Subject: Tomato picking robot for our contract crews

Hello,

We pick tomatoes under contract in other people's greenhouses, and we build our own field equipment. We now need a tracked robot with one picking arm. It should follow the red line in the aisle, stop, find ripe fruit by camera, pick it and put it in a basket on board. We want 20 a year.

The fruit is 55 to 70 mm across. It hangs 0.9 to 1.3 m above the floor and up to 500 mm from the aisle's middle. One side per pass is enough. The hand must carry 1.2 kg, and the basket's support 50 N.

With the arm parked upright, the robot may be 600 mm wide, 1,300 mm long and 1.9 m high. It must turn on the spot at the row's end. Hoses lie about, so leave 60 mm clear under the body. It should travel at 0.4 m/s or more. Our tail lifts limit the mass to 125 kg. Our chargers are for 24 V systems, and one charge must last 3 hours. Crews change the battery in the aisle without lifting it over the machine.

The air is damp, water drips from above and the floor is often wet. People work in the same aisle. They must be able to stop all motion from either end of the robot and from a distance, and it must not restart by itself. If somebody is pinned, we must be able to free the arm and the tracks without drive power. An operator needs a screen and keyboard on the machine.

This is a premium machine, and a lost picking day hurts more than a dearer part. Our workshop does general machining and sheet metal. We have no budget for moulds or casting patterns, and two fitters do all the assembly and repairs, with hand tools.

Regards,
Head of Field Equipment

## Design

**What the aisle and the crop ask for**

The farthest fruit hangs 500 mm out and 1.3 m up. That corner sets the arm's reach. The other load cases are turning on the spot on a grippy floor, a jammed track, and the arm stretched sideways with 1.2 kg.

The mass was first estimated at 98 kg, but the parts add up to about 113 kg, so I use 1,100 N for the weight.

**Where the shoulder stands**

A lift column with a flat arm would need 400 mm of guideway standing in the drips. A jointed arm has only rotary seals and folds away, so I take that.

Its links are 355 mm and 320 mm, with 180 mm from wrist to fruit: 855 mm in all. With the shoulder 760 mm high, the far corner is √(500² + 540²) = 736 mm away. Without the 211 mm pedestal the distance would be √(500² + 751²) = 902 mm, out of reach. So the pedestal stays.

Five axes do the work: waist, shoulder, elbow, wrist pitch and wrist roll. The roll twists the fruit off.

**Joints that stay slim**

Each pitch joint is a drum between two plates, with a strain wave reducer inside. A planetary gearbox with 10 arc minutes of play would let the fruit wander 2.5 mm at 855 mm.

A 138 mm servo in line with the shoulder would reach 172 mm from the arm's middle. I lay it parallel, 90 mm away, and drive the joint by a 1:1 toothed belt. Its cover then ends at 122 mm.

| Axis | Needed | Rated / peak |
|---|---|---|
| Waist | about 9 N·m, for an estimated 2.1 kg·m² at 4.2 rad/s² | 40 / 107 N·m |
| Shoulder | 1.2 × 9.81 × 0.855 = 10 N·m for the payload, about 38 N·m with the links (estimate) | 52 / 113 N·m |
| Elbow | 1.2 × 9.81 × 0.5 = 5.9 N·m, about 13 N·m with the links (estimate) | 22 / 66 N·m |
| Wrist pitch | 1.2 × 9.81 × 0.18 = 2.1 N·m, about 3 N·m with the hand (estimate) | 8 / 28 N·m |
| Wrist roll | 0.35 N·m for 1.2 kg held 30 mm off the axis; twisting fruit off is to be tested | 2 / 3 N·m |

The shoulder's torque leaves the reducer through six M5 screws at 11 mm radius. At 10 kN each and a friction of 0.15 they hold 6 × 10,000 × 0.15 × 0.011 = 99 N·m. That covers the rated torque, and three hardened dowels take what the peak adds. The hub that they clamp is 42CrMo4.

The upper arm is two 6 mm plates of 6061-T6. The weakest section is beside a motor window, where 9 mm remain on each edge. If one plate took the whole 113 N·m there, it would see 33 MPa. The forearm is a 40 × 2 mm tube. Across a row of its screw holes the elbow's peak gives 66,000 N·mm / 1,840 mm³ = 36 MPa. 6061-T6 yields at about 240 MPa.

**A hand that holds without crushing**

Two geared fingers share one servo. At its rated 2 N·m each gets 1 N·m, or about 16 N at 64 mm. With a friction of 0.6 two fingers hold 19 N, against 11.8 N for 1.2 kg. Each tip is a V with two rubber pads, shaped to close behind fruit of 50 to 80 mm. The servo has current control, so softer fruit can be gripped less hard.

**Tracks, turning and hoses**

The tracks are 424 mm apart, and the road wheels touch the floor over 360 mm. Turning on the spot takes 0.7 × 1,100 × 0.36 / 4 = 69 N·m. That is 163 N a track, or 10 N·m at the sprocket's 60.5 mm pitch radius. Each gear motor gives 25 N·m, and 70 N·m at peak. At 75 rpm the speed is 0.475 m/s.

Eight road wheels sit on sprung arms, and each can rise 5.6 mm. The idler slides to tension the track. Pushed 25 mm forward, it frees about 46 mm of track, and lifting the lugs over the wheels takes 44 mm. If the track jams, the motor's peak pulls the idler with 2 × 70 / 0.0605 = 2,310 N. Its axle's 15 mm journal then sees 2,310 × 39 / 331 = 272 MPa, and 42CrMo4 yields at 650 MPa.

The stretched arm moves the centre of mass sideways by 38 / 1,100 = 35 mm, well inside the 212 mm to a track's middle.

**Seeing past the arm**

A camera on the hand would lose sight of the fruit as the fingers close in. Two fixed pods with cameras and lamps stand behind the arm, with lenses 422 mm apart and 1.1 m high. A fruit 500 mm out and midway between them lies 21° off each axis, and the fruit band's edges lie 20° up and down. Nearer fruit lies wider still, and the lenses must cover that too. A third camera at the deck's front follows the line.

**Power, water and people**

A 25.6 V, 40 Ah battery holds 1,024 Wh, or 341 W over 3 hours. The 12 V converter's loads take 45 + 12 + 2 + 2 = 61 W and the regulated 24 V rail 72 W. About 200 W, less conversion losses, is left for the drives.

Lifting the battery out from above would mean clearing the deck. It slides out level through the rear door instead, and finds a floating plug when it goes back.

Welded bars form a dam round the hull's electrics. The doors and the box lid close on foam gaskets, and the box's fan and outlet sit under hoods that open downward.

Stop buttons at the rear and at the basket's end, and a radio receiver, all open one safety relay. It cuts the drive supply and closes six brakes. Only the start button resets it. The receiver is bought with its hand transmitter, and also opens the relay when the signal fails.

Nothing yet senses a person, so a safety scanner at each end must open the relay too, and the start must wait until whoever pressed it has left their view. Where the scanners can see past tracks and plants, and how far ahead they must, has to be worked out, and so has the arm's force on people.

Guarded buttons release the brakes by hand. The arm's four work only once a switch beside them is turned. It has no key, since a rescuer may lack one, and it stays where it is turned, which leaves a hand free for the arm. All five buttons need the isolator on; whether rescuers need a release without any power has to be settled.

**Making twenty a year without moulds**

- Hull, doors and deck are laser-cut and folded sheet, painted. Drums and the hand's body are milled.
- Wheels and sprockets are turned from acetal bar.
- Covers, pods and fingers are printed in PA12 powder, which gives closed shapes without a tool.
- Motors, reducers, bearings, tracks, drives, battery and computer are bought.

**Leads round moving joints**

Leads run outside the arm in clips, with a free loop at each joint. A fitter can change one without opening a drum. But they can catch on foliage, and a trial among plants must show whether the loops need sleeves.

**Building and repairing it**

The lower hull gets its running gear while it is open at the top. Then come the hull's top, the electrics, the upper hull and the deck. The waist and each drum are built on the bench. The arm goes on from the shoulder outward, then the hand, box and frame, and the battery last. A 410 × 224 mm opening in the belly lets a track gear motor out without lifting the deck, but the robot must first be raised onto stands, and that side's track and sprocket taken off. At 113 kg that takes a jack, so a 25 mm square tube is welded across each end of the hull, 130 mm above the floor. The jack's pin goes into its middle hole, and a stand's pin into one on each side. Even with the whole 1,100 N in the middle, the tube would see 1,100 × 286 / 4 / 740 = 106 MPa, of S235's 235 MPa.

**Check against the brief**

| Target | Verdict |
|---|---|
| Following the line, finding ripe fruit, laying it in the basket | To be tested |
| Fruit position | Met for reach: 736 of 855 mm. Camera view to be tested |
| Fruit 55–70 mm | Met by pad shape; bruising to be tested |
| 1.2 kg in the hand | Met by the rated torques, on estimated link masses. The grip on wet fruit is to be tested |
| 50 N on the basket's support | Met: about 126 N on each upper bracket screw, or 50 × 345 / 90 = 192 N with the load at the rails' ends. Even an A2-50 stainless M5 yields only at 2,980 N |
| 600 × 1,300 mm, 1.9 m high | Met: 526 × 1,173 mm, 1.64 m |
| Turning on the spot | Met: 10 of 25 N·m |
| 60 mm under the body | Met under the hull: 73 mm at the hatch's screw heads. Missed beside it: next to the tracks, the wheel arms hang at 46 mm, and even their axles at 65 − 10 = 55 mm. Question to the buyer: is 46 mm enough there? |
| 0.4 m/s | Met: 0.475 m/s |
| 125 kg | About 113 kg, to be weighed |
| 24 V, 3 hours | The battery is a 24 V type, but charges to 29.2 V through a 15 A fuse: the buyer must say whether the chargers suit that and LiFePO4. Running time to be tested |
| Battery change in the aisle | Met: it slides out level |
| Damp and drips | Missed at the line camera, the radio receiver, the rear stop button, the panel buttons, the isolator, the charging and antenna sockets and the lamps: they stand in the open without a rating, and must be bought to IP65 too. The pods' lens holes need glass. The motors of arm and hand, the screen and the keyboard are bought to IP65. All else is to be tested |
| Stops, no self-restart, manual release | Provided; to be tested |
| People in the same aisle | Missed: nothing senses them yet |
| Screen and keyboard | Both provided. Loose on the box's lid, the keyboard could slide off, so four clips under the lid's screws hold it down. But the screen faces the rear, with the keyboard about 500 mm behind its back: one must move so that both can be used together |
| No moulds or patterns, hand tools | Moulds and patterns: met for our own parts. Hand tools: met for the fitters. Axles, bushes and clinch nuts need a press, so the workshop supplies wheel arms and sheets with these pressed in, and spare arms. A torn clinch nut gives way to a rivet nut, set by hand |
| Cost | Not costed |

Weak spots:

- The basket holds about eight fruit, or 1.4 kg, so it needs emptying often.
- The tensioner has no recoil spring, and leaves only 2 mm to spare when a track is changed.
- The springs hold each wheel on its stop up to about 140 N, and the even share of the weight is 137 N. Some wheels will already ride on their springs.
- The roll axis has no brake, and a stop also cuts the hand's power, so fruit may drop. Whether people nearby need a hand that holds without power is still open.
- The arm's motor cups have open cable slots, so they are not sealed. The motors and their plugs are IP65 instead, and so are the hand's two servos, their plugs and those beside the wrist, which all stand in the open.

**Not yet fit for a shared, dripping aisle**

The model that follows has no safety scanners, its line camera, radio receiver and other outer fittings are not rated against drips, and its screen and keyboard stand apart. These, the arm's force on people, the open points on release and grip, and the buyer's answers on the 46 mm and the chargers hold up its release.

design.py (build123d, millimetres) builds the pieces and their assembly, and ends with product, the parts list, where each made piece names the folder of its shop programs. Part 1 of 6:

FILE: design.py
"""Tracked tomato picker: a rubber-track chassis, a five-axis arm with a two-finger hand, two camera pods, a control box and a basket."""

from contextlib import contextmanager
from functools import cache
from math import acos, atan2, cos, degrees, dist, hypot, pi, radians, sin, sqrt, tan
from types import SimpleNamespace as Sizes

from build123d import *


# ---------------------------------------------------------------- threads and standard parts
PITCH = {2: 0.4, 2.5: 0.45, 3: 0.5, 4: 0.7, 5: 0.8, 6: 1, 8: 1.25, 10: 1.5, 12: 1.75}
CORE = {2: 1.6, 2.5: 2.05, 3: 2.5, 4: 3.3, 5: 4.2, 6: 5, 8: 6.8, 10: 8.5, 12: 10.2}
CLEAR = {2: 2.4, 2.5: 2.9, 3: 3.4, 4: 4.5, 5: 5.5, 6: 6.6, 8: 9, 10: 11, 12: 12.5}
CAP_HEAD = {2: 3.8, 2.5: 4.5, 3: 5.5, 4: 7, 5: 8.5, 6: 10, 8: 13}  # ISO 4762
BUTTON_HEAD = {3: 5.7, 4: 7.6, 5: 9.5, 6: 10.5, 8: 14}  # ISO 7380
SUNK_HEAD = 2.24  # ISO 10642, times the thread
NUT = {4: (7, 3.2), 5: (8, 4.7), 6: (10, 5.2), 8: (13, 6.8), 10: (16, 8.4), 12: (18, 10.8)}  # ISO 4032: across flats, height
CLINCH = {4: (5.4, 7.9, 2), 5: (6.4, 8.7, 2), 6: (8.7, 11, 4)}  # self-clinching nuts: shank, body, height
WASHER = {5: (5.3, 15, 1.2), 6: (6.4, 12, 1.6), 8: (8.4, 21, 4), 10: (10.2, 18, 4)}  # ISO 7093, ISO 7089, DIN 7349 and a hardened spacing washer: bore, outside, thickness
SHAFT_WASHER = (5.5, 18, 2)  # DIN 440
CIRCLIPS = {15: (14.3, 20, 1), 20: (19, 25, 1.2)}  # DIN 471, by shaft: groove, outside, thickness
BEARINGS = {"684": (4, 9, 4), "685": (5, 11, 5), "686": (6, 13, 5), "688": (8, 16, 5), "6902": (15, 28, 7), "6805": (25, 37, 7), "6806": (30, 42, 7),
            "6002": (15, 32, 9), "6201": (12, 32, 10), "6204": (20, 47, 14)}
SLIP, RUN, PRESS = 0.03, 0.05, 0.05  # off or on the shaft
RING_FIT = 0.01  # tight where a bearing's ring turns under its load (k5, M6), loose where it stands (g6)
SMALL_RING_FIT = 0.005  # k5 on journals of 4 to 8
DOWEL_ROOM = 0.3  # at a dowel's end
DOWEL_PRESS = 0.02  # how far a hub is reamed under the dowels that carry its torque
DOWEL_PLAY = 0.1  # round the free ends of the dowels of flexsplines, fixed hubs and the pedestal, for the scatter of their holes
EDGE_BREAK = 0.3  # on the cut edges that a hand meets
SEAT_IN_ACETAL, SEAT_IN_ALLOY = 0.08, 0.02  # how far a bearing's seat is bored under its outer ring

# ---------------------------------------------------------------- tracks
TRACK_Y, TRACK_W, TRACK_T, CORD_DEPTH = 212, 90, 7, 2.5
RIB_H, RIB_ROOT, RIB_TOP = 5.5, 11, 7
LUG_H, LUG_ROOT, LUG_TOP, LUG_W = 7, 9, 4.5, 18
WHEEL_D, END_WHEEL_D, WHEEL_Z, END_WHEEL_Z = 105, 116, 65, 153
WHEEL_IN, WHEEL_OUT, CAP_T, CAP_CIRCLE = 173, 260, 4, 48
GROOVE_W, GROOVE_DEPTH, WHEEL_SPAN = 22, 9, 64
CAP_TURNS = {"right": (0, -5, -30, -25), "left": (0, 20, 40, 10)}
IDLER_X, SPROCKET_X = -318, 298
SPROCKET_TEETH, SPROCKET_W, SPROCKET_BORE, SPROCKET_CIRCLE = 19, 47, 62, 78
DRIVE_PIN, DRIVE_PIN_IN_HUB, SPROCKET_BOLT_L = (8, 30), 12, 80
SPROCKET_HUB_W, GAP_DEPTH, GAP_ROOT, GAP_MOUTH, GAP_W = 28, 9, 6.6, 14, LUG_W + 2
DRIVE_SHAFT_D, KEY, KEY_L, KEY_DEPTH, SHAFT_IN = 20, 6, 25, 3.5, 110  # DIN 6885 key
TRACK_SOCKET = (138, 75)  # from the gear motor's axis and flange
HOUSING_L, HOUSING_D, HOUSING_FLANGE, HOUSING_FLANGE_T = 71, 58, 82, 8
BOGIE_X, WHEEL_PITCH = (-120, 120), 120
PIVOT_U, PIVOT_Z, PIVOT_D, ARM_T, ARM_Y, ARM_SWING = 22, 100, 16, 12, 151, 8
SPRING = Sizes(wire=2.5, outer=22, coils=7, free=62, fitted=50, z=160)
SPACER_D, SPACER_Z, SKIRT_Y, SKIRT_T, SKIRT_H, SKIRT_END = 16, 155, 237, 3, 58, 218
# Tensioner. Going back, the idler takes up 22 mm of track; going forward, it gives the 44 mm that lift the lugs over the wheels.
SLIDER_T, SLIDER_BACK, SLIDER_FORWARD, SLIDER_BOLT_X, SLIDER_BOLT_Z, NUT_PLATE = 12, 12, 25, -246, (115, 193), (24, 10)
SLIDER_SLOTS = [(SLIDER_BOLT_X, z) for z in SLIDER_BOLT_Z]
PRONG_W, PRONG_ENDS, NOTCH_X = 32, (-222, -200), -285
GUIDE, GUIDE_X, GUIDE_PLAY = (50, 10, 8), (-237, -225), 0.2
LUG_X, LUG_SIZE, PUSH_Y, PUSH_L = -258, (12, 20, 24), 155, 60
AXLE_FLANGE, AXLE_PILOT_L, AXLE_CIRCLE = (50, 10), 6, 36
PIN_COLLAR, PIN_FLATS, PIN_THREAD, BUSH_L, BUSH_D, CLIP_GROOVE = (27, 3), 24, 21, 20, 20, (12, 1.35)
AXLE_L, AXLE_THREAD, AXLE_RELIEF, END_WASHER, HUB_SINK = WHEEL_SPAN - 1, 18, 2.5, (40, 4), 8
INNER_SPACERS, WHEEL_FLOAT = {"6201": (12.2, 17), "6002": (15.5, 20)}, 0.3  # between a wheel's inner rings: bore and outside
CLIP_Z = PIN_COLLAR[1] + BUSH_L + 0.4
WHEEL_X = [x + way * WHEEL_PITCH / 2 for x in BOGIE_X for way in (-1, 1)]

# ---------------------------------------------------------------- hull and deck
HULL_Y, HULL_X, HULL_Z, HULL_CUT = 145, (-300, 340), (78, 232), 46
SIDE_T, BELLY_T, LEDGE_T, LEDGE_Y = 4, 2, 4, 160
HATCH_X, HATCH_Y = (-245, 30), 110
TOP_LUG, TOP_LUG_HOLE, TOP_LUG_X, FRONT_LUG_Y = (28, 20, 8), 18, (-250, 15, 282), 70
DRAINS, DRAIN_D = [(x, y) for x in (-225, 265) for y in (-120, 120)], 8
JACK_BAR, JACK_Z, JACK_HOLE, STAND_Y = (25, 286, 2), 142.5, 13, 125  # a square tube: size, length and wall
BELLY_HATCH, BELLY_HATCH_X, BELLY_SCREW_ROWS = (410, 224), 35, 5
UPPER_X, UPPER_T, DECK_Z, DECK_T = (-270, 300), 2, 428, 5
UPSTAND, UPSTAND_L, UPSTAND_SCREWS = (8, 18), 562, (-260, 15, 290)
UPSTAND_PLAY, UPSTAND_LEAD_IN, FLANK_HOLE, FLANK_FREE, SILL = 0.5, 2, 6, 70, (4, 10)  # the play is on each side
UPSTAND_Y = HULL_Y - UPPER_T - UPSTAND_PLAY - UPSTAND[0]
DECK_L, DECK_W, DECK_CUT = 676, 464, (62, 52)
DECK_SCREWS = [(x, y) for x in (-240, 15, 270) for y in (-125, 125)]
PANEL_Z, BUTTON_X, ISOLATOR_X, CHARGE_AT = 329, (-203, -88, 27, 142), 257, (-146, 266)
STOP_AT, BUTTON_HOLE = (-112, 364), 16.2
TRACK_RELEASE_AT = (55, 385)  # in the far wall
# The battery slides in level, like a drawer, onto its plug
BATTERY, BATTERY_X, BATTERY_Y, BATTERY_GRIP, BATTERY_HANDLE = (300, 170, 145), -113, 15, (100, 26, 30), (130, 84, 36)
TRAY_T, TRAY_H, TRAY_WALL, TRAY_TAIL, TRAY_PLAY, TRAY_BAR, TRAY_BAR_X = 2, 24, 70, 3, 2.5, (20, 250, 10), (-215, -20)
PLUG = Sizes(y=-30, z=42, flange=(84, 30, 7), nose=(50, 20, 14), body=(52, 22, 20), screws=70, sockets={"plus": 14, "minus": -14})  # from the battery's middle and underside
DOOR_PAD, DOOR_PAD_Z = (100, 40, 12), 290  # the foam is squeezed by a quarter
BEAM, BEAM_L = (30, 8), 276
LEDGE_Z, UNDER_DECK = HULL_Z[1] + LEDGE_T, DECK_Z - DECK_T
TRAY_Z = LEDGE_Z + TRAY_BAR[2]
BATTERY_Z = TRAY_Z + TRAY_T
# Doors in the rear wall and the far wall: middle and width of the opening, its heights and those of the plate
BATTERY_DOOR = Sizes(u=BATTERY_Y, w=180, z=(BATTERY_Z - 1, 400), plate_z=(LEDGE_Z + 2, 416))
SERVICE_DOOR = Sizes(u=185, w=160, z=(266, 394), plate_z=(252, 408))
DOOR_LAP = 18
GASKET_T, GASKET_W, GASKET_EYE, GASKET_STOP = 3, 6, 16, (5.3, 10, 2)  # closed-cell foam, squeezed by a third, down to a ring at each screw
# Units on the hull's top: centre, body, distance of the two screws along y, and the sockets on top
TRACK_DRIVER = Sizes(at=(245, -48), body=(80, 110, 36), screws=122,
                     sockets={"plus": (30, 42), "stop": (30, 20), "release": (30, 0), "minus": (30, -42), "left motor": (-30, 45), "right motor": (-30, 29), "aux": (-30, 11), "bus": (-30, -7), "buttons": (-30, -28)})
CONTACTOR = Sizes(at=(250, 72), body=(46, 46, 60), screws=62, sockets={"in": (8, -8), "tracks": (-8, -8), "arm": (-8, 8), "coil": (8, 8)})
CONVERTER = Sizes(at=(135, -90), body=(70, 56, 32), screws=68, sockets={"in": (-26, 0), "out": (26, 0)})
STABILISER = Sizes(**{**vars(CONVERTER), "at": (135, -8)})
MAIN_FUSE = Sizes(at=(200, 82), body=(40, 56, 28), screws=68, sockets={"in": (-10, 18), "charger": (-10, 0), "stabiliser": (-10, -18), "out": (10, -18), "switched": (10, 0), "converter": (10, 18)})
RETURN_BAR = Sizes(at=(80, -66), body=(22, 90, 20), screws=102, sockets={name: (0, 14 * k - 35) for k, name in enumerate(("charger", "converter", "tracks", "arm", "stabiliser", "battery"))})
SAFETY_RELAY = Sizes(at=(80, 68), body=(23, 99, 114), screws=111,
                     sockets={name: (0, 13.5 * k) for k, name in enumerate(("start", "stop button", "receiver", "arm", "supply", "tracks", "contactor"), -3)})
EAR_T, SOCKET, SOCKET_DEPTH = 2, 11, 5
BOARD, BOARD_AT, BOARD_HOLES, BOARD_LIFT = (80, 80, 1.6), (136, 74), (70, 70), 10
BOARD_PLUGS = {"supply": (30, -20), "lamp button": (-32, -24), "lamps": (-32, -9), "safety": (-32, 7), "arm": (-32, 21), "tracks": (32, 18)}
MOTOR_LEADS, RISER_AT = (188, 0), (100, -55)  # cable holes
GLAND = Sizes(m=40, thread=14, flats=46, nut=6, height=32, bore=28, room=60)

# ---------------------------------------------------------------- arm
ARM_X, SHOULDER_Z, UPPER_ARM, FOREARM = -96, 760, 355, 320
ELBOW_Z = SHOULDER_Z + UPPER_ARM
WRIST_Z = ELBOW_Z + FOREARM
# Servo flanges of the 60 and 40 frames
SERVO_60 = Sizes(frame=60, pilot=50, circle=70, screw=5, shaft=14, shoulder=17, shaft_l=27, flat=6, end_screw=5)
SERVO_40 = Sizes(frame=40, pilot=30, circle=46, screw=4, shaft=8, shoulder=10, shaft_l=22, flat=3.5, end_screw=3)
PILOT_H, END_THREAD = 2.5, 12
SERVO_L = {"200 W": 138, "100 W": 125, "50 W": 98}
# A fork: two plates, their hubs, the input shaft and the belt. Z is the joint's axis, with the belt on +Z
BIG = Sizes(half=28, plate=6, width=80, bearing="6806", boss_z=-17.5, spigot=14, hub_circle=22, hub_screw=5, hub_l=25, dowel_circle=23, dowel=(4, 12),
            input="688", tail="685", input_circle=23, input_l=12, set_screw=4,
            servo=SERVO_60, centres=90, teeth=30, belt=9, pulley_hub=24, cover=(90, 88), cover_screw=3, cover_screws=38, belt_cover=(22, 25))
SMALL = Sizes(half=24, plate=5, width=56, bearing="6805", boss_z=-14, spigot=12, hub_circle=17, hub_screw=3, hub_l=20, dowel_circle=19, dowel=(3, 20),
              input="686", tail="684", input_circle=19, input_l=8, set_screw=3,
              servo=SERVO_40, centres=63, teeth=24, belt=6, pulley_hub=18, cover=(59, 52), cover_screw=2.5, cover_screws=25, belt_cover=(18, 21))
HUB_RECESS, SPIGOT_L, END_GAP, BELT_PITCH, BELT_TRAVEL = 2, 5.5, 0.7, 3, 0.5  # a motor shifts that far each way to tension its belt
HUB_FLANGE, FLANGE_PIN, FLANGE_PIN_CIRCLE, CLAMP_DISC = (60, 3), (5, 10), 48, (36, 3)  # of the shoulder's and the elbow's fixed hub
# Strain wave component sets. Their teeth and their flexible bearings are left out
SIZE_20 = Sizes(d=70, h=7.5, circle=62, screw=3, count=12, cup=51, boss=32, z=4, fork=BIG)
SIZE_17 = Sizes(d=60, h=6.5, circle=54, screw=3, count=12, cup=43, boss=29, z=2.5, fork=BIG)
SIZE_14 = Sizes(d=50, h=6, circle=44, screw=2.5, count=6, cup=36, boss=24, z=3.5, fork=SMALL)
BOSS_T = 6
DRUMS = {  # flat: the face for the next link, its height over the axis and its width
    "Shoulder": Sizes(gear=SIZE_20, d=82, lid=73, flat=(45, 50), screws=(36, 36), screw=5, thread=8, pilot=6, lid_l=25),
    "Elbow": Sizes(gear=SIZE_17, d=72, lid=63, flat=(41, 42), screws=(13.4, 13.4), screw=4, thread=6.5, pilot=8, lid_l=25),
    "Wrist": Sizes(gear=SIZE_14, d=60, lid=52, flat=(33, 32), screws=(20, 20), screw=3, thread=5, pilot=8, lid_l=20),
}
LID_SINK, COVER_FLOOR, COVER_WALL, COVER_SLOT = 6, 4, 2, 14
WEB_T, WEB_Y, WEB_L, WEB_HOLE, WEB_SCREWS = 6, 34, 256, 36, (-122, 0, 122)
GUARD_R, GUARD_BASE, GUARD_H = 40, 16, 26  # the shoulder's belt guard
TUBE_D, TUBE_WALL, PLUG_L, PLUG_FLANGE, PLUG_FLOOR, PLUG_BORE, TUBE_SCREW_Z = 40, 2, 40, 3, 7, 27, (12, 30)
CLOCK_PIN, CLOCK_PIN_R, CLOCK_PIN_Z = (4, 8), 14, 21  # these dowels hold the wrist's axis parallel to the elbow's
WRIST_DROP, WRIST_BASE_T, BASE_SCREW_Y, TIE, TIE_AT = 94, 10, 22, (6, 12), (24, 37)
TUBE_L = FOREARM - DRUMS["Elbow"].flat[0] - WRIST_DROP - 2 * PLUG_FLANGE  # from one plug's flange to the other's
TUBE_END_GAP = 1  # between each sawn end and its flange
TUBE_ENDS = (TUBE_END_GAP, TUBE_L - TUBE_END_GAP)
# Waist
FOOT_SIZE, FOOT_SQUARE, PEDESTAL_T, PEDESTAL_TUBE, PEDESTAL_WALL, PEDESTAL_TOP = 150, 120, 8, 100, 3, 639
WAIST_D, WAIST_FLANGE, WAIST_FLANGE_T, WAIST_CIRCLE, WAIST_PIN_D, WAIST_PIN_DEPTH, WAIST_LEAD_Z = 104, 130, 8, 117, 5, 5.2, 35
WAIST_SPIGOT, WAIST_BORE, WAIST_SLEEVE_L, MOTOR_PLATE_T, MOTOR_PLATE_CIRCLE, GREASE_GAP, KEY_SLOT = 86, 52, 12, 7, 75, 1.5, 5
SHAFT_SEAL, O_RING, O_RING_GROOVE = (18, 30, 7), (49, 2), 3  # DIN 3760, and ISO 3601 squeezed by a quarter
RING = Sizes(bore=35, d=95, h=15, inner_circle=45, outer_circle=83, split=59, sink=4.4, z=680)  # crossed roller ring RU66
TURRET_D, TURRET_T, RING_SINK, STUB_SINK, SHOE, SHOE_SCREWS = 100, 10, 5, 8, (104, 56, 10), (82, 30)
SHOE_Z = SHOULDER_Z - DRUMS["Shoulder"].flat[0] - SHOE[2]
# Hand: heights over the wrist's axis
NECK_D, NECK_FLANGE, HAND_Z, HAND_FLANGE_T, HAND_TOP = 19, (38, 4), 45, 9, 104
HAND, HAND_SCREW_X, HAND_GROOVE, HAND_HOLE = (58, 36), 22, (11, 2.4, 1.5), Sizes(x=18, z=88, d=3, depth=4)
ROLL_BEARING_Z, ROLL_BOSS, ROLL_WASHER = (39, 54), 33, (15.2, 19, 0.6)  # the wave washer as fitted
ROLL_SERVO = Sizes(body=(32, 51, 38), axis=14, corner=8, holes=(24, 18), z=66, shaft=6, flat=2.5, hub=(10, 8), play=0.2)
CHEEK_T, CHEEK_TOP, FINGER_X, FINGER_Z, FINGER_MODULE, FINGER_CLOSE, FINGER_PLAY = 11, 132, 21, 123, 1.5, 30, 0.3
KNUCKLE, TIP_ROOT, TIP_ANGLE, TIP_L, TIP_W = (34, 18), (24, 37), 36, 40, 30
PAD_W, PAD_T, PAD_KNEE, PAD_LIP, PAD_TILT, PAD_SEAT, FINGER_BOSS, HEX_HUB = 10, 3, 17, 16, 18, (5.2, -2), 20, (12, 10)
PALM_T, PALM_LEAN, PALM_BEND_Z, PALM_TOP, PALM_HALF, PALM_SCREW_Z, PALM_CORNER = 2, 35, 126, 170, 44, 111, (4, 9)
GRIP_SHAFT_L, SERVO_PLATE_T, SERVO_PLATE_Z, SERVO_THREAD = 12.5, 3, 90, 6  # the grip servo has the roll servo's case

# ---------------------------------------------------------------- frame, sign and pods
PROFILE_30 = Sizes(a=30, slot=8.2, lip=2.2, cavity=16.5, shoulder=4.6, depth=9, core=8, screw=6, bracket=(30, 28, 17))
PROFILE_20 = Sizes(a=20, slot=6.2, lip=1.8, cavity=11, shoulder=3.4, depth=6.1, core=5, screw=5, bracket=(24, 18, 12.5))
BRACKET_T = 4.5
FRAME_X, FRAME_Y, UPRIGHT_U, POST_U, CROSSBAR_L, CROSSBAR_Z = -117, -162, 88, 181, 460, 734
CROSSBAR_GROOVE = (8, 3)
SIGN_T, SIGN_Z, SIGN_HALF, SIGN_KNEE, SIGN_SCREW_Z = 3, (459, 793), (107, 210), 750, (472, 780)
TAB, TAB_HOLES, TAB_SLOT, TAB_CHEEK = (48, 30, 30, 2), (32, 18), 16, (8, 26, 9)  # the cheeks: where they begin, and their heights there and at the toe
POD_Z, POD_U, POD, POD_CUT, POD_SHOULDER, POD_WALL, POD_FLOOR, POD_FACE_T, POD_EDGE = 1040, 153, (237, 200, 122), (24, 26), 143, 3, 6, 2, 2
POD_BRACKET, POD_BRACKET_SLOTS, POD_BOLTS = (68, 96, 30, 8), (40, 80), (38, 56)
POD_SCREWS = ((9, 0), (POD_SHOULDER - 6, -52), (POD_SHOULDER - 6, 52), (222, 0))
LENS_U, LAMP_U, LAMP_L, CAMERA, CAMERA_BACK, CAMERA_BRACKET_T, POD_LEAD = 58, 140, 34, (29, 29, 42), 30, 3, (42, 30)
MONITOR, MONITOR_AT, MONITOR_LEAN, VESA, STAND_T, STAND_W = (20, 330, 258), (-334, 438), 7.5, 75, 5, 110
MONITOR_SOCKET = (-80, 95)
STAND_SCREWS = [(-305, y) for y in (-40, 40)]
LINE_CAMERA_AT, LINE_CAMERA_DIP = (320, 0), 12

# ---------------------------------------------------------------- control box and basket
BOX_X, BOX_Y, BOX_Z, BOX_T, BOX_BEND, BOX_END_T, BOX_BAR, LID_BAR = (49, 279), 175, (434, 607), 4, 5, 2, 15, 25
BOX_FOOT_Y, RAIL_Y, RAIL_Z, RAIL_L, CROSS_RAIL_X = 100, 150, 567, 345, (396, 614)
PARTITION_X, PARTITION_FLANGE, PARTITION_SCREWS, PARTITION_SCREW_X = 180, 28, (527, 581, 595), 165
BOX_SOCKET_AT, GROMMETS = (98, 553), ((-95, 558), (40, 558), (-55, 540))
ARM_RELEASES, RELEASE_SWITCH_AT = [(x, z) for z in (488, 462) for x in (110, 84)], (138, 475)  # in the far panel
FAN, FAN_SQUARE, FAN_AT, OUTLET_X, GRILLE_D, GRILLE_SLOT, GRILLE_PITCH = (60, 15), 50, (215, 548), 104, 54, 4, 7
HOOD, HOOD_WALL, HOOD_SLOPE, FILTER_MAT = (76, 80, 30), 2, 5, (58, 8)
STOP_BOX = Sizes(y=-100, body=(52, 48, 42), screws=64)  # on the outer face of the basket's frame
# Units in the box
ARM_DRIVE = Sizes(body=(48, 110, 32), screws=122, y=(-60, 0, 60, 120), z=514,
                  sockets={"motor": (-12, 42), "encoder": (12, 42), "release": (-12, 16), "stop": (12, 16), "supply": (-12, -12), "aux": (12, -12), "bus out": (-12, -42), "bus in": (12, -42)})
HAND_HUB = Sizes(y=-122, body=(48, 80, 32), screws=92, sockets={"bus": (-12, 26), "roll": (12, 26), "grip": (12, 4), "supply": (-12, -24)})
ARM_FUSES = Sizes(at=(100, 50), body=(50, 90, 30), screws=102, sockets={"plus": (-14, -34), "minus": (2, -34), "hand": (-14, -16), **{k: (14, 17 * k - 16) for k in range(4)}})
PORTS = ("antenna", "monitor", "12 V", "track bus", "line camera", "front pod", "rear pod", "hand", "arm bus", "fan")
COMPUTER = Sizes(at=(222, -10), body=(72, 200, 125), screws=214, sockets={name: (-27, 20 * k - 90) for k, name in enumerate(PORTS)})
KEYBOARD, KEYBOARD_AT, KEYBOARD_CLIP = (134, 356, 14), (164, 18), (2, 16, 7)  # the clip's thickness, width and lip
BASKET_DEPTH, BASKET_TAPER, TOMATO_D = 72, 28, 70
BOX_BAR_X = (BOX_X[0] + BOX_T + BOX_BAR / 2, BOX_X[1] - BOX_T - BOX_BAR / 2)
BOX_BAR_Z = (BOX_Z[0] + BOX_T + BOX_BAR / 2, RAIL_Z + PROFILE_20.a / 2 + PROFILE_20.bracket[2])
BOX_INNER, LID_Z = BOX_Y - BOX_END_T, BOX_Z[1] - BOX_END_T
RIM_Z = LID_Z - GASKET_STOP[2]
RECEIVER = Sizes(at=(-RAIL_Y, BOX_BAR_Z[1] - 30), body=(30, 48, 18), screws=60, sockets={"relay": (0, -10), "button": (0, 10)})

# ---------------------------------------------------------------- cable entries and clips
ENTRY, LEAD_GROMMET = (28, 24, 4, 2), (20, 12, 3, 1.2)  # hole, bore, wall and lip
CLIP_W, CLIP_BAND, CLIP_FOOT, CLIP_THREAD = 9, 1.5, 2, 8
WEB_CLIPS, SHOE_CLIP_Y, BASE_CLIP_X, HAND_CLIPS = [(-8, -44), (-8, 44)], 5.5, -7, [(10, 71), (10, 87)]
CROSSBAR_CLIPS, DECK_CLIPS, RAIL_CLIPS = (205, 120, -62), [(70, 198), (235, 198)], (340, 560, 90)  # two behind the far rail, and one under the outer cross rail

UP, DOWN, FRONT, BACK, NEAR, FAR = (0, 0, 1), (0, 0, -1), (1, 0, 0), (-1, 0, 0), (0, -1, 0), (0, 1, 0)
ON, UNDER = (Align.CENTER, Align.CENTER, Align.MIN), (Align.CENTER, Align.CENTER, Align.MAX)


# ================================================================ sketches and features
def polar(r, angle):
    return r * cos(radians(angle)), r * sin(radians(angle))


def circle_of(d, count, start=0):
    return [polar(d / 2, start + k * 360 / count) for k in range(count)]


def corners(w, h, x=0, y=0):
    return [(x + i * w / 2, y + j * h / 2) for i, j in ((1, 1), (-1, 1), (-1, -1), (1, -1))]


def outline(points, plane=Plane.XY):
    """A closed sketch through (x, y) corners. A third number rounds the corner, or chamfers it if negative."""
    path = []
    for k, p in enumerate(points):
        here, before, after = Vector(*p[:2]), Vector(*points[k - 1][:2]), Vector(*points[(k + 1) % len(points)][:2])
        a, b = (before - here).normalized(), (after - here).normalized()
        half, size = acos(a.dot(b)) / 2, p[2] if len(p) > 2 else 0
        back = size / tan(half) if size > 0 else -size
        crown = here + (a + b).normalized() * (size / sin(half) - size) if size > 0 else None
        path.append((here + a * back, crown, here + b * back))
    with BuildSketch(plane) as sketch:
        with BuildLine():
            for k, (start, crown, end) in enumerate(path):
                if crown is not None:
                    ThreePointArc(start, crown, end)
                elif (end - start).length > 1e-6:
                    Line(start, end)
                if (path[(k + 1) % len(path)][0] - end).length > 1e-6:
                    Line(end, path[(k + 1) % len(path)][0])
        make_face()
    return sketch.sketch


def turned(profile, mode=Mode.ADD):
    """Revolves (radius, z) corners about Z."""
    revolve(outline(profile, Plane.XZ), Axis.Z, mode=mode)


def slab(points, t, plane=Plane.XY, mode=Mode.ADD):
    extrude(outline(points, plane), t, dir=plane.z_dir, mode=mode)


def rounded(points, r):
    return [(*p, r) for p in points]


def bent(path, t, r):
    """The section of a bent strip: path is one face, the metal lies to its left, and r is the inner radius."""
    ways = [(Vector(*b) - Vector(*a)).normalized() for a, b in zip(path, path[1:])]
    lefts = [Vector(-w.Y, w.X) for w in ways]
    face, other = [path[0]], [tuple(Vector(*path[0]) + lefts[0] * t)[:2]]
    for k in range(1, len(path) - 1):
        to_left = ways[k - 1].cross(ways[k]).Z > 0
        mitre = (lefts[k - 1] + lefts[k]) * (t / (1 + lefts[k - 1].dot(lefts[k])))
        face.append((*path[k], r + t * to_left))
        other.append((*tuple(Vector(*path[k]) + mitre)[:2], r + t * (not to_left)))
    return [*face, path[-1], tuple(Vector(*path[-1]) + lefts[-1] * t)[:2], *other[::-1]]


def facing(way, at, x_dir=None):
    """A plane through a point that looks along a direction. Upright planes have their y up."""
    return Plane(at, x_dir or ((1, 0, 0) if abs(way[2]) == 1 else Vector(UP).cross(Vector(way))), way)


def top(z):
    return Plane.XY.offset(z)


def bottom(z):
    return facing(DOWN, (0, 0, z))


def drill(plane, points, d, depth):
    with Locations(*[plane.location * Pos(*p) for p in points]):
        Cylinder(d / 2, depth, align=UNDER, mode=Mode.SUBTRACT)


def tap(plane, points, m, depth):
    """Blind tapped holes: the core hole runs three pitches past the thread."""
    drill(plane, points, m, depth)
    drill(plane, points, CORE[m], depth + 3 * PITCH[m])


def sink(plane, points, m, depth):
    """Clearance holes, countersunk for ISO 10642."""
    drill(plane, points, CLEAR[m], depth)
    with Locations(*[plane.location * Pos(*p) for p in points]):
        Cone(CLEAR[m] / 2, SUNK_HEAD * m / 2, (SUNK_HEAD * m - CLEAR[m]) / 2, align=UNDER, mode=Mode.SUBTRACT)


def counterbore(plane, points, m, head_depth, depth):
    drill(plane, points, CLEAR[m], depth)
    drill(plane, points, CAP_HEAD[m] + (0.5 if m < 4 else 1), head_depth)


def sockets(plane, points, size=SOCKET):
    """Sunk sockets for keyed plugs: one corner is cut off."""
    for point in points:
        keyed, *plain = corners(size, size, *point)
        slab([(*keyed, -size / 4), *plain], SOCKET_DEPTH, plane.offset(-SOCKET_DEPTH), Mode.SUBTRACT)


def boss(plane, points, d, height):
    with Locations(*[plane.location * Pos(*p) for p in points]):
        Cylinder(d / 2, height, align=ON)


def block(x, y, z, mode=Mode.ADD):
    """A box between three pairs of limits."""
    with Locations((sum(x) / 2, sum(y) / 2, sum(z) / 2)):
        Box(abs(x[1] - x[0]), abs(y[1] - y[0]), abs(z[1] - z[0]), mode=mode)


def about(size, centre=0):
    return centre - size / 2, centre + size / 2


def stadium(r, length):
    """Round about the origin and about a point that length down Y."""
    return rounded([(r, r), (-r, r), (-r, -length - r), (r, -length - r)], r)


def radial(r, z, angle=90):
    """The plane that touches a cylinder about Z."""
    return facing((*polar(1, angle), 0), (*polar(r, angle), z))


def threads(plane, points, m, depth, male=False, pitch=None):
    """The threads of a bought unit, for the parts list."""
    return [{"male": male, "d": m, "pitch": pitch or PITCH[m], "from": tuple(plane.from_local_coords((*p, 0))), "to": tuple(plane.from_local_coords((*p, -depth)))} for p in points]


# ---------------------------------------------------------------- screw patterns
CENTRE = [(0, 0)]
CAP_HOLES, SPROCKET_HOLES, FLANGE_HOLES = circle_of(CAP_CIRCLE, 4, 45), circle_of(SPROCKET_CIRCLE, 4), circle_of(SERVO_60.circle, 4, 45)
HOUSING_HOLES, AXLE_HOLES = circle_of(SERVO_60.circle, 2, 90), circle_of(AXLE_CIRCLE, 4, 45)
DRIVE_PINS, FLANGE_PINS, MOTOR_PLATE_HOLES = circle_of(SPROCKET_CIRCLE, 4, 45), circle_of(FLANGE_PIN_CIRCLE, 3), circle_of(MOTOR_PLATE_CIRCLE, 4)
RING_OUTER_HOLES, RING_INNER_HOLES, ROLL_HOLES = circle_of(RING.outer_circle, 8, 22.5), circle_of(RING.inner_circle, 8, 22.5), corners(*ROLL_SERVO.holes)


def spline_holes(gear):
    return circle_of(gear.circle, gear.count)


def hub_dowels(fork, way=1):
    """Three, between the flexspline's six screws; way is -1 for their mirror image."""
    return circle_of(fork.dowel_circle, 3, 30 * way)


def dowel_bed(dowel):
    """The hole in which a dowel's free end is bedded in anaerobic retaining compound."""
    return dowel[0] + DOWEL_PLAY


# ================================================================ standard parts
@cache
def make_screw(kind, m, length):
    r, tip = m / 2, min(0.12 * m, 0.6)
    shank = [(0, -length), (r, -length, -tip)]
    with BuildPart() as screw:
        if kind == "Cap":
            turned([*shank, (r, 0), (CAP_HEAD[m] / 2, 0), (CAP_HEAD[m] / 2, m, -0.08 * m), (0, m)])
        elif kind == "Button":
            rim = BUTTON_HEAD[m] / 2
            turned([*shank, (r, 0), (rim, 0), (rim, 0.08 * m), (0.72 * rim, 0.55 * m, 0.7 * m), (0, 0.55 * m)])
        elif kind == "Sunk":
            turned([*shank, (r, r - SUNK_HEAD * r), (SUNK_HEAD * r, 0), (0, 0)])
        elif kind == "Tapping":
            turned([(0, -length), (0.3, -length), (r, 0.8 * m - length), (r, 0), (0.95 * m, 0), (0.95 * m, 0.83 * m, -0.3 * m), (0, 0.83 * m)])
        else:
            turned([*shank, (r, 0), (0, 0)])
        head, key = {"Cap": (m, 0.8), "Button": (0.55 * m, 0.6), "Sunk": (0, 0.6), "Tapping": (0.83 * m, 0.6), "Set": (0, 0.5)}[kind]
        slab(circle_of(key * m / cos(pi / 6), 6), 0.38 * m, top(head - 0.38 * m), Mode.SUBTRACT)
    return screw.part


@cache
def make_hex_screw(m, length):
    with BuildPart() as screw:
        turned([(0, -length), (m / 2, -length, -0.6), (m / 2, 0), (0, 0)])
        slab(circle_of(NUT[m][0] / cos(pi / 6), 6), 0.66 * m)
    return screw.part


@cache
def make_nut(m, flats=None, height=None, collar=0):
    flats, height = flats or NUT[m][0], height or NUT[m][1]
    with BuildPart() as nut:
        slab(circle_of(flats / cos(pi / 6), 6), height)
        if collar:
            boss(top(height), CENTRE, flats - 1.5, collar)
        drill(top(height + collar), CENTRE, m, height + collar)
    return nut.part


@cache
def make_ring(bore, d, height, edge=0):
    with BuildPart() as ring:
        turned([(bore / 2, 0), (d / 2, 0, -edge), (d / 2, height, -edge), (bore / 2, height)])
    return ring.part


def inner_ring_d(name):
    bore, d, _ = BEARINGS[name]
    return bore + 0.32 * (d - bore)


def make_bearing_ring(name, outer):
    bore, d, width = BEARINGS[name]
    return make_ring(inner_ring_d(name) + 0.5, d, width, 0.3) if outer else make_ring(bore, inner_ring_d(name), width)


@cache
def make_dowel(d, length):
    with BuildPart() as dowel:
        turned([(0, 0), (d / 2, 0, -0.1 * d), (d / 2, length, -0.1 * d), (0, length)])
    return dowel.part


@cache
def make_e_clip(groove, d, t):
    with BuildPart() as clip:
        turned([(groove / 2, 0), (d / 2, 0), (d / 2, t), (groove / 2, t)])
        block((0, d), about(0.84 * groove), (0, t), Mode.SUBTRACT)
    return clip.part


@cache
def make_circlip(shaft):
    groove, d, t = CIRCLIPS[shaft]
    with BuildPart() as clip:
        turned([(groove / 2, 0), (d / 2, 0), (d / 2, t), (groove / 2, t)])
        block((0, d), about(3), (0, t), Mode.SUBTRACT)
    return clip.part


@cache
def make_o_ring(bore, cord):
    with BuildPart() as ring:
        Torus((bore + cord) / 2, cord / 2)
    return ring.part


@cache
def make_shaft_seal():
    """Its spring draws the lip onto the shaft; the open side, +Z, faces the grease."""
    bore, d, width = SHAFT_SEAL
    with BuildPart() as seal:
        turned([(bore / 2 + 1, 0), (d / 2, 0), (d / 2, width, -0.4), (d / 2 - 1.5, width), (d / 2 - 1.5, 1.5), (bore / 2 + 2, 1.5), (bore / 2 + 2, width - 1), (bore / 2 + 0.6, width - 1), (bore / 2 - 0.2, width - 2)])
    return seal.part


def clip_hoop(d):
    """From a cable clip's screw to the middle of its hoop: along its foot, and up."""
    return d / 2 + CLIP_BAND + 5, d / 2 + CLIP_BAND


@cache
def make_cable_clip(d):
    """A lined P-clip on an M4 screw; the cable runs along Y."""
    (x, z), w = clip_hoop(d), CLIP_W / 2
    with BuildPart() as clip:
        slab([(-w, -w, 3), (x, -w), (x, w), (-w, w, 3)], CLIP_FOOT)
        boss(Plane.XZ.offset(-w), [(x, z)], d + 2 * CLIP_BAND - 0.2, CLIP_W)
        drill(Plane.XZ.offset(w), [(x, z)], d, CLIP_W)
        drill(top(CLIP_FOOT), CENTRE, CLEAR[4], CLIP_FOOT)
    return clip.part


@cache
def make_clinch_nut(m):
    shank, d, height = CLINCH[m]
    with BuildPart() as nut:
        turned([(m / 2, -0.9), (shank / 2, -0.9), (shank / 2, 0), (d / 2, 0), (d / 2, height), (m / 2, height)])
    return nut.part


@cache
def make_key():
    with BuildPart() as key:
        slab(rounded(corners(KEY, KEY_L), KEY / 2), KEY)
    return key.part


@cache
def make_slot_nut(size, m):
    """Z = 0 is the profile's face, and the slot runs along Y."""
    p = PROFILE_30 if size == 30 else PROFILE_20
    neck, wide, deep = p.slot / 2 - 0.2, p.cavity / 2 - 0.5, p.depth * 0.82
    half = [(neck, -0.6), (neck, -p.lip), (wide, -p.lip), (wide, -p.shoulder), (wide - deep + p.shoulder, -deep)]
    with BuildPart() as nut:
        slab([*half, *[(-x, z) for x, z in half[::-1]]], 2 * p.screw, Plane.XZ.offset(-p.screw))
        drill(top(0), CENTRE, m, p.depth)
    return nut.part


@cache
def make_corner_bracket(size):
    """A die-cast gusset with its legs along X and Z."""
    p = PROFILE_30 if size == 30 else PROFILE_20
    leg, width, hole = p.bracket
    with BuildPart() as bracket:
        slab([(0, 0), (leg, 0), (leg, BRACKET_T), (BRACKET_T, leg), (0, leg)], width, Plane.XZ.offset(-width / 2))
        block((BRACKET_T, leg), about(width - 4), (BRACKET_T, leg), Mode.SUBTRACT)
        drill(top(BRACKET_T), [(hole, 0)], CLEAR[p.screw], BRACKET_T)
        drill(facing(FRONT, (BRACKET_T, 0, hole)), CENTRE, CLEAR[p.screw], BRACKET_T)
    return bracket.part


# ================================================================ tracks and running gear
TRACK_WHEELS = [((WHEEL_X[0], WHEEL_Z), WHEEL_D / 2), ((WHEEL_X[-1], WHEEL_Z), WHEEL_D / 2), ((SPROCKET_X, END_WHEEL_Z), END_WHEEL_D / 2), ((IDLER_X, END_WHEEL_Z), END_WHEEL_D / 2)]


def track_runs(lift):
    """For each wheel: centre, radius, and the angles at which a line that far outside the wheels meets and leaves it."""
    pairs = zip(TRACK_WHEELS, TRACK_WHEELS[1:] + TRACK_WHEELS[:1])
    leaves = [degrees(atan2(b[1] - a[1], b[0] - a[0]) - acos((ra - rb) / dist(a, b))) for (a, ra), (b, rb) in pairs]
    return [(Vector(*c), r + lift, leaves[k - 1], leaves[k - 1] + (leaves[k] - leaves[k - 1]) % 360) for k, (c, r) in enumerate(TRACK_WHEELS)]


def track_line(lift):
    runs = track_runs(lift)
    with BuildLine() as line:
        for (c, r, a, b), (c2, r2, a2, _) in zip(runs, runs[1:] + runs[:1]):
            CenterArc(c, r, a, b - a)
            Line(c + Vector(*polar(r, b)), c2 + Vector(*polar(r2, a2)))
    return line.wire()


@cache
def track_stations():
    """The place of each lug and rib on the cord line, with X outward. One lug points straight ahead from the sprocket."""
    runs = track_runs(CORD_DEPTH)
    runs = runs[2:] + runs[:2]
    legs = [(c, r, a, radians(b - a) * r, (c2 + Vector(*polar(r2, a2)) - c - Vector(*polar(r, b))).length) for (c, r, a, b), (c2, r2, a2, _) in zip(runs, runs[1:] + runs[:1])]
    length = sum(arc + straight for *_, arc, straight in legs)
    count = round(length / (pi * (END_WHEEL_D + 2 * CORD_DEPTH) / SPROCKET_TEETH))
    stations = []
    for k in range(count):
        s = (k * length / count + radians(-runs[0][2] % 360) * runs[0][1]) % length
        for c, r, a, arc, straight in legs:
            if 0 <= s < arc + straight:
                stations.append(Pos(c) * Rot(0, 0, a + degrees(min(s, arc) / r)) * Pos(r, max(s - arc, 0)))
            s -= arc + straight
    return stations


@cache
def make_track():
    """Corded rubber, ribbed outside, with one row of drive lugs inside."""
    face, back = TRACK_T - CORD_DEPTH, -CORD_DEPTH
    rib = outline([(face - 1, -RIB_ROOT / 2), (face + RIB_H - 0.1, -RIB_TOP / 2), (face + RIB_H - 0.1, RIB_TOP / 2), (face - 1, RIB_ROOT / 2)])
    lug = outline([(back + 1, -LUG_ROOT / 2), (back + 1, LUG_ROOT / 2), (back - LUG_H, LUG_TOP / 2), (back - LUG_H, -LUG_TOP / 2)])
    outer, inner = Face(track_line(TRACK_T)), Face(track_line(0))
    with BuildPart() as track:
        with BuildSketch(top(-TRACK_W / 2)):
            add(outer)
            add(inner, mode=Mode.SUBTRACT)
            with Locations(*track_stations()):
                add(rib)
        extrude(amount=TRACK_W, dir=UP)
        with BuildSketch(top(-LUG_W / 2)):
            with Locations(*track_stations()):
                add(lug)
        extrude(amount=LUG_W, dir=UP)
    return track.part


def wheel(d, bearing):
    """Z = 0 is the inner face. The groove lets the track's lugs pass. The outer seat is deeper than its bearing goes, so the shoulders don't load the balls."""
    r, length, groove, (_, ring, width) = d / 2, WHEEL_OUT - CAP_T - WHEEL_IN, about(GROOVE_W, TRACK_Y - WHEEL_IN), BEARINGS[bearing]
    seat, shoulder = (ring - SEAT_IN_ACETAL) / 2, WHEEL_SPAN - width - WHEEL_FLOAT
    with BuildPart() as part:
        turned([(seat, 0, -0.6), (r, 0, -1.5), (r, groove[0]), (r - GROOVE_DEPTH, groove[0]), (r - GROOVE_DEPTH, groove[1]), (r, groove[1]), (r, length, -0.4), (seat, length, -0.6),
                (seat, shoulder), (13, shoulder), (13, width), (seat, width)])
        tap(top(length), CAP_HOLES, 5, 14)
    return part.part


@cache
def make_road_wheel():
    return wheel(WHEEL_D, "6201")


@cache
def make_idler():
    return wheel(END_WHEEL_D, "6002")


def inner_spacer(bearing):
    bore, d = INNER_SPACERS[bearing]
    return make_ring(bore, d, WHEEL_SPAN - 2 * BEARINGS[bearing][2])


@cache
def make_wheel_spacer():
    return inner_spacer("6201")


@cache
def make_idler_spacer():
    return inner_spacer("6002")


def wheel_cap(d):
    with BuildPart() as cap:
        boss(top(0), CENTRE, d, CAP_T)
        drill(top(CAP_T), CAP_HOLES, CLEAR[5], CAP_T)
    return cap.part


@cache
def make_wheel_cap():
    return wheel_cap(WHEEL_D - 1)


@cache
def make_idler_cap():
    return wheel_cap(END_WHEEL_D - 1)


def journal(bearing, root):
    """An axle's corners from its collar outward; Z = 0 is the wheel's inner face. The journal ends inside the outer bearing, so the nut clamps both inner rings and their spacer."""
    r, shoulder = (BEARINGS[bearing][0] - RING_FIT) / 2, round(inner_ring_d(bearing) / 2 - 0.4, 1)
    return [(shoulder + 1.2, root), (shoulder + 1.2, -3), (shoulder, -1), (shoulder, 0), (r, 0), (r, AXLE_L, -0.2),
            (3.9, AXLE_L), (3.9, AXLE_L + AXLE_RELIEF), (5, AXLE_L + AXLE_RELIEF), (5, AXLE_L + AXLE_THREAD, -1.1), (0, AXLE_L + AXLE_THREAD)]


@cache
def make_wheel_axle():
    """Its root is pressed into the wheel's arm."""
    root, seat = ARM_Y - WHEEL_IN, (PIVOT_D + PRESS) / 2
    with BuildPart() as axle:
        turned([(0, root), (seat, root, -0.8), (seat, root + ARM_T), *journal("6201", root + ARM_T)])
    return axle.part


@cache
def make_idler_axle():
    """Its flange is screwed to the slider, and bears the pull of a jammed track."""
    (d, t), root, pilot = AXLE_FLANGE, HULL_Y + SLIDER_T - WHEEL_IN, (PIVOT_D - SLIP) / 2
    with BuildPart() as axle:
        turned([(0, root - AXLE_PILOT_L), (pilot, root - AXLE_PILOT_L, -0.8), (pilot, root), (d / 2, root, -0.5), (d / 2, root + t, -0.5), *journal("6002", root + t)])
        drill(top(root + t), AXLE_HOLES, 6, t)
    return axle.part


@cache
def make_wheel_arm():
    """A bell crank about its pivot. The horn rests on the spacer, and the nose meets it at full bump."""
    hub = (WHEEL_PITCH / 2 - PIVOT_U, WHEEL_Z - PIVOT_Z)
    seat, spring, horn = SPRING.fitted / 2 - PIVOT_U, SPRING.z - PIVOT_Z, hub[0] - SPACER_D / 2
    nose = (SPACER_Z - PIVOT_Z) * cos(radians(ARM_SWING)) - hub[0] * sin(radians(ARM_SWING)) - SPACER_D / 2
    with BuildPart() as arm:
        slab([(-18, -7, 16), (hub[0] - 7, hub[1] - 24, 16), (hub[0] + 24, hub[1] - 2, 16), (26, 8, 12), (hub[0] + 15, nose - 10, 4), (hub[0] + 15, nose, 2), (horn, nose, 5), (horn, spring + 13, 6),
              (seat, spring + 13, 1), (seat, spring + 5.5), (seat - 8, spring + 5.5, 2), (seat - 8, spring - 5.5, 2), (seat, spring - 5.5), (seat, spring - 22, 10), (-18, 12, 16)], ARM_T)
        drill(top(ARM_T), CENTRE, BUSH_D, ARM_T)
        drill(top(ARM_T), [hub], PIVOT_D, ARM_T)
    return arm.part


@cache
def make_pivot_bush():  # sintered bronze, s7 outside
    r = (BUSH_D + PRESS) / 2
    with BuildPart() as bush:
        turned([(PIVOT_D / 2, 0), (BUSH_D / 2 + 2, 0), (BUSH_D / 2 + 2, 3), (r, 3), (r, BUSH_L, -0.5), (PIVOT_D / 2, BUSH_L)])
    return bush.part


@cache
def make_pivot_pin():
    """Z = 0 lies on the hull's side."""
    r, (collar, collar_t), (groove, groove_w), end = (PIVOT_D - RUN) / 2, PIN_COLLAR, CLIP_GROOVE, round(CLIP_Z + 4)
    with BuildPart() as pin:
        turned([(0, -PIN_THREAD), (6, -PIN_THREAD, -1.2), (6, -3), (4.7, -3), (4.7, 0), (collar / 2, 0, -0.4), (collar / 2, collar_t, -0.4), (r, collar_t),
                (r, CLIP_Z), (groove / 2, CLIP_Z), (groove / 2, CLIP_Z + groove_w), (r, CLIP_Z + groove_w), (r, end, -0.6), (0, end)])
        for way in (-1, 1):
            block(about(collar), (way * PIN_FLATS / 2, way * collar), (0, collar_t), Mode.SUBTRACT)
    return pin.part

@cache
def make_bogie_spring():  # 7.5 N/mm, which holds each wheel on its stop up to 140 N
    return make_ring(SPRING.outer - 2 * SPRING.wire, SPRING.outer, SPRING.fitted)


@cache
def make_spacer():
    length = SKIRT_Y - HULL_Y
    with BuildPart() as spacer:
        turned([(0, 0), (SPACER_D / 2, 0), (SPACER_D / 2, length), (0, length)])
        tap(top(length), CENTRE, 8, 16)
        tap(bottom(0), CENTRE, 8, 16)
    return spacer.part


@cache
def make_side_plate():
    with BuildPart() as plate:
        slab(rounded([(IDLER_X, SPACER_Z - SKIRT_H / 2), (SKIRT_END, SPACER_Z - SKIRT_H / 2), (SKIRT_END, SPACER_Z + SKIRT_H / 2), (IDLER_X, SPACER_Z + SKIRT_H / 2)], 3), SKIRT_T)
        drill(top(SKIRT_T), [(IDLER_X, END_WHEEL_Z)], END_WHEEL_D + 6, SKIRT_T)
        drill(top(SKIRT_T), [(x, SPACER_Z) for x in WHEEL_X], CLEAR[8], SKIRT_T)
    return plate.part


@cache
def make_idler_slider():
    """A fork that slides between two guides on the hull's side, pushed on the axle's line. A key reaches its bolts above and below the side plate."""
    (bottom_edge, low), (high, top_edge) = (about(PRONG_W, z) for z in SLIDER_BOLT_Z)
    nose, heel = IDLER_X - AXLE_FLANGE[0] / 2 - 3, SLIDER_BOLT_X - SLIDER_FORWARD - PRONG_W / 2
    with BuildPart() as slider:
        slab([(nose, low, 16), (heel, bottom_edge, 10), (PRONG_ENDS[0], bottom_edge, 4), (PRONG_ENDS[0], low, 4), (NOTCH_X, low, 4),
              (NOTCH_X, high, 4), (PRONG_ENDS[1], high, 4), (PRONG_ENDS[1], top_edge, 4), (heel, top_edge, 10), (nose, high, 16)], SLIDER_T)
        for x, z in SLIDER_SLOTS:
            slab(rounded(corners(11 + SLIDER_BACK + SLIDER_FORWARD, 11, x + (SLIDER_BACK - SLIDER_FORWARD) / 2, z), 5.5), SLIDER_T, mode=Mode.SUBTRACT)
        drill(top(SLIDER_T), [(IDLER_X, END_WHEEL_Z)], PIVOT_D, SLIDER_T)
        for face in (facing(UP, (IDLER_X, END_WHEEL_Z, SLIDER_T)), facing(DOWN, (IDLER_X, END_WHEEL_Z, 0))):  # either face may lie on the hull
            sink(face, AXLE_HOLES, 6, SLIDER_T)
    return slider.part


@cache
def make_slider_guide():
    with BuildPart() as guide:
        slab(corners(*GUIDE[:2]), GUIDE[2])
    return guide.part


@cache
def make_nut_plate():
    """Takes the slider's bolts inside the hull."""
    (w, t), (low, high) = NUT_PLATE, SLIDER_BOLT_Z
    with BuildPart() as plate:
        slab(rounded(corners(w, high - low + w, SLIDER_BOLT_X, (low + high) / 2), 3), t)
        drill(top(t), SLIDER_SLOTS, 8, t)
    return plate.part


@cache
def make_tensioner_lug():
    thick, out, high = LUG_SIZE
    with BuildPart() as lug:
        slab([(0, -high / 2), (out, -high / 2, 3), (out, high / 2, 3), (0, high / 2)], thick)
        drill(top(thick), [(PUSH_Y - HULL_Y, 0)], 8, thick)
    return lug.part


@cache
def make_sprocket():
    """A ring whose outer end is gapped for the track's lugs. Four dowels drive it, and four through bolts hold it on its hub."""
    r = END_WHEEL_D / 2
    with BuildPart() as sprocket:
        turned([(SPROCKET_BORE / 2, 0, -0.6), (r, 0, -1.5), (r, SPROCKET_W), (SPROCKET_BORE / 2, SPROCKET_W, -0.6)])
        with BuildSketch(top(SPROCKET_W - GAP_W)):
            with PolarLocations(0, SPROCKET_TEETH):
                add(outline(sprocket_gap()))
        extrude(amount=GAP_W, dir=UP, mode=Mode.SUBTRACT)
        drill(top(SPROCKET_W), SPROCKET_HOLES, CLEAR[6], SPROCKET_W)
        drill(top(SPROCKET_W), DRIVE_PINS, DRIVE_PIN[0], DRIVE_PIN[1] - DRIVE_PIN_IN_HUB + DOWEL_ROOM)
    return sprocket.part


def sprocket_gap():
    r = END_WHEEL_D / 2
    return [(r + 1, GAP_MOUTH / 2), (r - GAP_DEPTH, GAP_ROOT / 2, 3), (r - GAP_DEPTH, -GAP_ROOT / 2, 3), (r + 1, -GAP_MOUTH / 2)]


KEYWAY_TO = DRIVE_SHAFT_D / 2 + 2.8
HUB_Y = TRACK_Y + LUG_W / 2 + 1
HUB_NOSE = HUB_Y - HULL_Y - HOUSING_L


@cache
def make_sprocket_hub():
    r, spigot = END_WHEEL_D / 2, (SPROCKET_BORE - 0.1) / 2
    with BuildPart() as hub:
        turned([(DRIVE_SHAFT_D / 2, -HUB_NOSE, -0.5), (14, -HUB_NOSE), (14, -4), (spigot, -4, -0.6), (spigot, 0), (r, 0, -0.4), (r, SPROCKET_HUB_W, -1.5), (DRIVE_SHAFT_D / 2, SPROCKET_HUB_W, -0.5)])
        block((0, KEYWAY_TO), about(KEY), (-HUB_NOSE, SPROCKET_HUB_W), Mode.SUBTRACT)
        counterbore(top(SPROCKET_HUB_W), SPROCKET_HOLES, 6, HUB_SINK, SPROCKET_HUB_W)
        drill(bottom(0), DRIVE_PINS, DRIVE_PIN[0] - DOWEL_PRESS, DRIVE_PIN_IN_HUB + DOWEL_ROOM)
    return hub.part


SHAFT_END = HUB_Y + SPROCKET_HUB_W - 0.5
SHAFT_KEYS = (SHAFT_IN + 3 + KEY_L / 2, SHAFT_END - 3 - KEY_L / 2)
SHAFT_BEARINGS = (HULL_Y + 4, HULL_Y + HOUSING_L - BEARINGS["6204"][2])


@cache
def make_sprocket_shaft():
    """Z is the distance from the robot's middle. A circlip holds the inner bearing, and the sprocket's hub the outer one."""
    r, seat, (inner, outer), width = (DRIVE_SHAFT_D - SLIP) / 2, (DRIVE_SHAFT_D + RING_FIT) / 2, SHAFT_BEARINGS, BEARINGS["6204"][2]
    groove, groove_z = CIRCLIPS[20][0] / 2, inner - CIRCLIPS[20][2] - 0.1
    with BuildPart() as shaft:
        turned([(0, SHAFT_IN), (r, SHAFT_IN, -0.8), (r, groove_z), (groove, groove_z), (groove, inner), (r, inner), (seat, inner + 1), (seat, inner + width), (12, inner + width, -0.3),
                (12, outer, -0.3), (seat, outer), (seat, outer + width), (r, outer + width + 1), (r, SHAFT_END, -0.8), (0, SHAFT_END)])
        tap(top(SHAFT_END), CENTRE, 8, 16)
        for z in SHAFT_KEYS:
            slab(rounded(corners(KEY, KEY_L, 0, z), KEY / 2), KEY, facing(FRONT, (DRIVE_SHAFT_D / 2 - KEY_DEPTH, 0, 0)), Mode.SUBTRACT)
    return shaft.part


@cache
def make_end_washer():
    with BuildPart() as washer:
        boss(top(0), CENTRE, *END_WASHER)
        drill(top(END_WASHER[1]), CENTRE, CLEAR[8], END_WASHER[1])
    return washer.part


@cache
def make_bearing_housing():
    """Z = 0 lies on the hull's side. Two screws of its own hold it while the gear motor is pushed onto its shaft, and the gearbox's pilot centres it."""
    d, width = BEARINGS["6204"][1] - SEAT_IN_ALLOY, BEARINGS["6204"][2]
    inner, outer = SHAFT_BEARINGS[0] - HULL_Y + width, HOUSING_L - width
    with BuildPart() as housing:
        turned([(SERVO_60.pilot / 2, 0, -0.4), (HOUSING_FLANGE / 2, 0, -0.5), (HOUSING_FLANGE / 2, HOUSING_FLANGE_T, -0.5), (HOUSING_D / 2, HOUSING_FLANGE_T), (HOUSING_D / 2, HOUSING_L, -0.8), (d / 2, HOUSING_L, -0.5),
                (d / 2, outer), (20.5, outer), (20.5, inner), (d / 2, inner), (d / 2, 3.5, -0.4), (SERVO_60.pilot / 2, 3.5)])
        drill(top(HOUSING_FLANGE_T), FLANGE_HOLES + HOUSING_HOLES, CLEAR[5], HOUSING_FLANGE_T)
    return housing.part


@cache
def make_track_gearmotor():
    """A servo on a right-angle planetary gearbox, 60 frame. Z = 0 is the output flange, and the motor lies along -X."""
    frame = SERVO_60.frame
    with BuildPart() as unit:
        slab(rounded(corners(frame, frame), -4), 12, top(-12))
        boss(top(-45), CENTRE, frame - 2, 33)
        slab(rounded(corners(frame + 12, frame, -6), 4), frame, top(-105))
        slab(rounded(corners(frame, frame, 75), -7), 138, facing(BACK, (-42, 0, 0), DOWN))
        boss(top(0), CENTRE, SERVO_60.pilot - SLIP, 7)
        drill(top(7), CENTRE, 32.4, 42.2)
        drill(top(-19.9), CENTRE, 44.4, 10.2)
        drill(top(0), FLANGE_HOLES, 5, 12)
        for way in (-1, 1):
            sockets(facing((0, way, 0), (-TRACK_SOCKET[0], way * frame / 2, -TRACK_SOCKET[1])), CENTRE)
    return unit.part


@cache
def make_track_output():
    with BuildPart() as sleeve:
        turned([(0, -35), (16, -35), (16, -30), (22, -30), (22, -20), (16, -20), (16, 6), (DRIVE_SHAFT_D / 2, 6), (DRIVE_SHAFT_D / 2, -33), (0, -33)])
        block((0, KEYWAY_TO), about(KEY), (-33, 6), Mode.SUBTRACT)
    return sleeve.part


# ================================================================ hull and deck
HULL_PROFILE = [(HULL_X[0], HULL_Z[1]), (HULL_X[0], HULL_Z[0] + HULL_CUT), (HULL_X[0] + HULL_CUT, HULL_Z[0]), (HULL_X[1] - HULL_CUT, HULL_Z[0]), (HULL_X[1], HULL_Z[0] + HULL_CUT), (HULL_X[1], HULL_Z[1])]
TOP_LUGS = [*[(x, way * (HULL_Y - SIDE_T - TOP_LUG_HOLE), 90 * way) for way in (-1, 1) for x in TOP_LUG_X], *[(HULL_X[1] - BELLY_T - TOP_LUG_HOLE, way * FRONT_LUG_Y, 0) for way in (-1, 1)]]  # x, y, and the way to the wall
TOP_SCREWS = [(x, y) for x, y, _ in TOP_LUGS]
HULL_UNITS = {"Track driver": TRACK_DRIVER, "Contactor": CONTACTOR, "Converter": CONVERTER, "Stabiliser": STABILISER, "Main fuse": MAIN_FUSE, "Return bar": RETURN_BAR, "Safety relay": SAFETY_RELAY}
PIVOTS = [(x, way) for x in BOGIE_X for way in (-1, 1)]


def ear_holes(unit, x=0, y=0):
    return [(x, y + way * unit.screws / 2) for way in (-1, 1)]


def screw_points(unit):
    return ear_holes(unit, *unit.at)
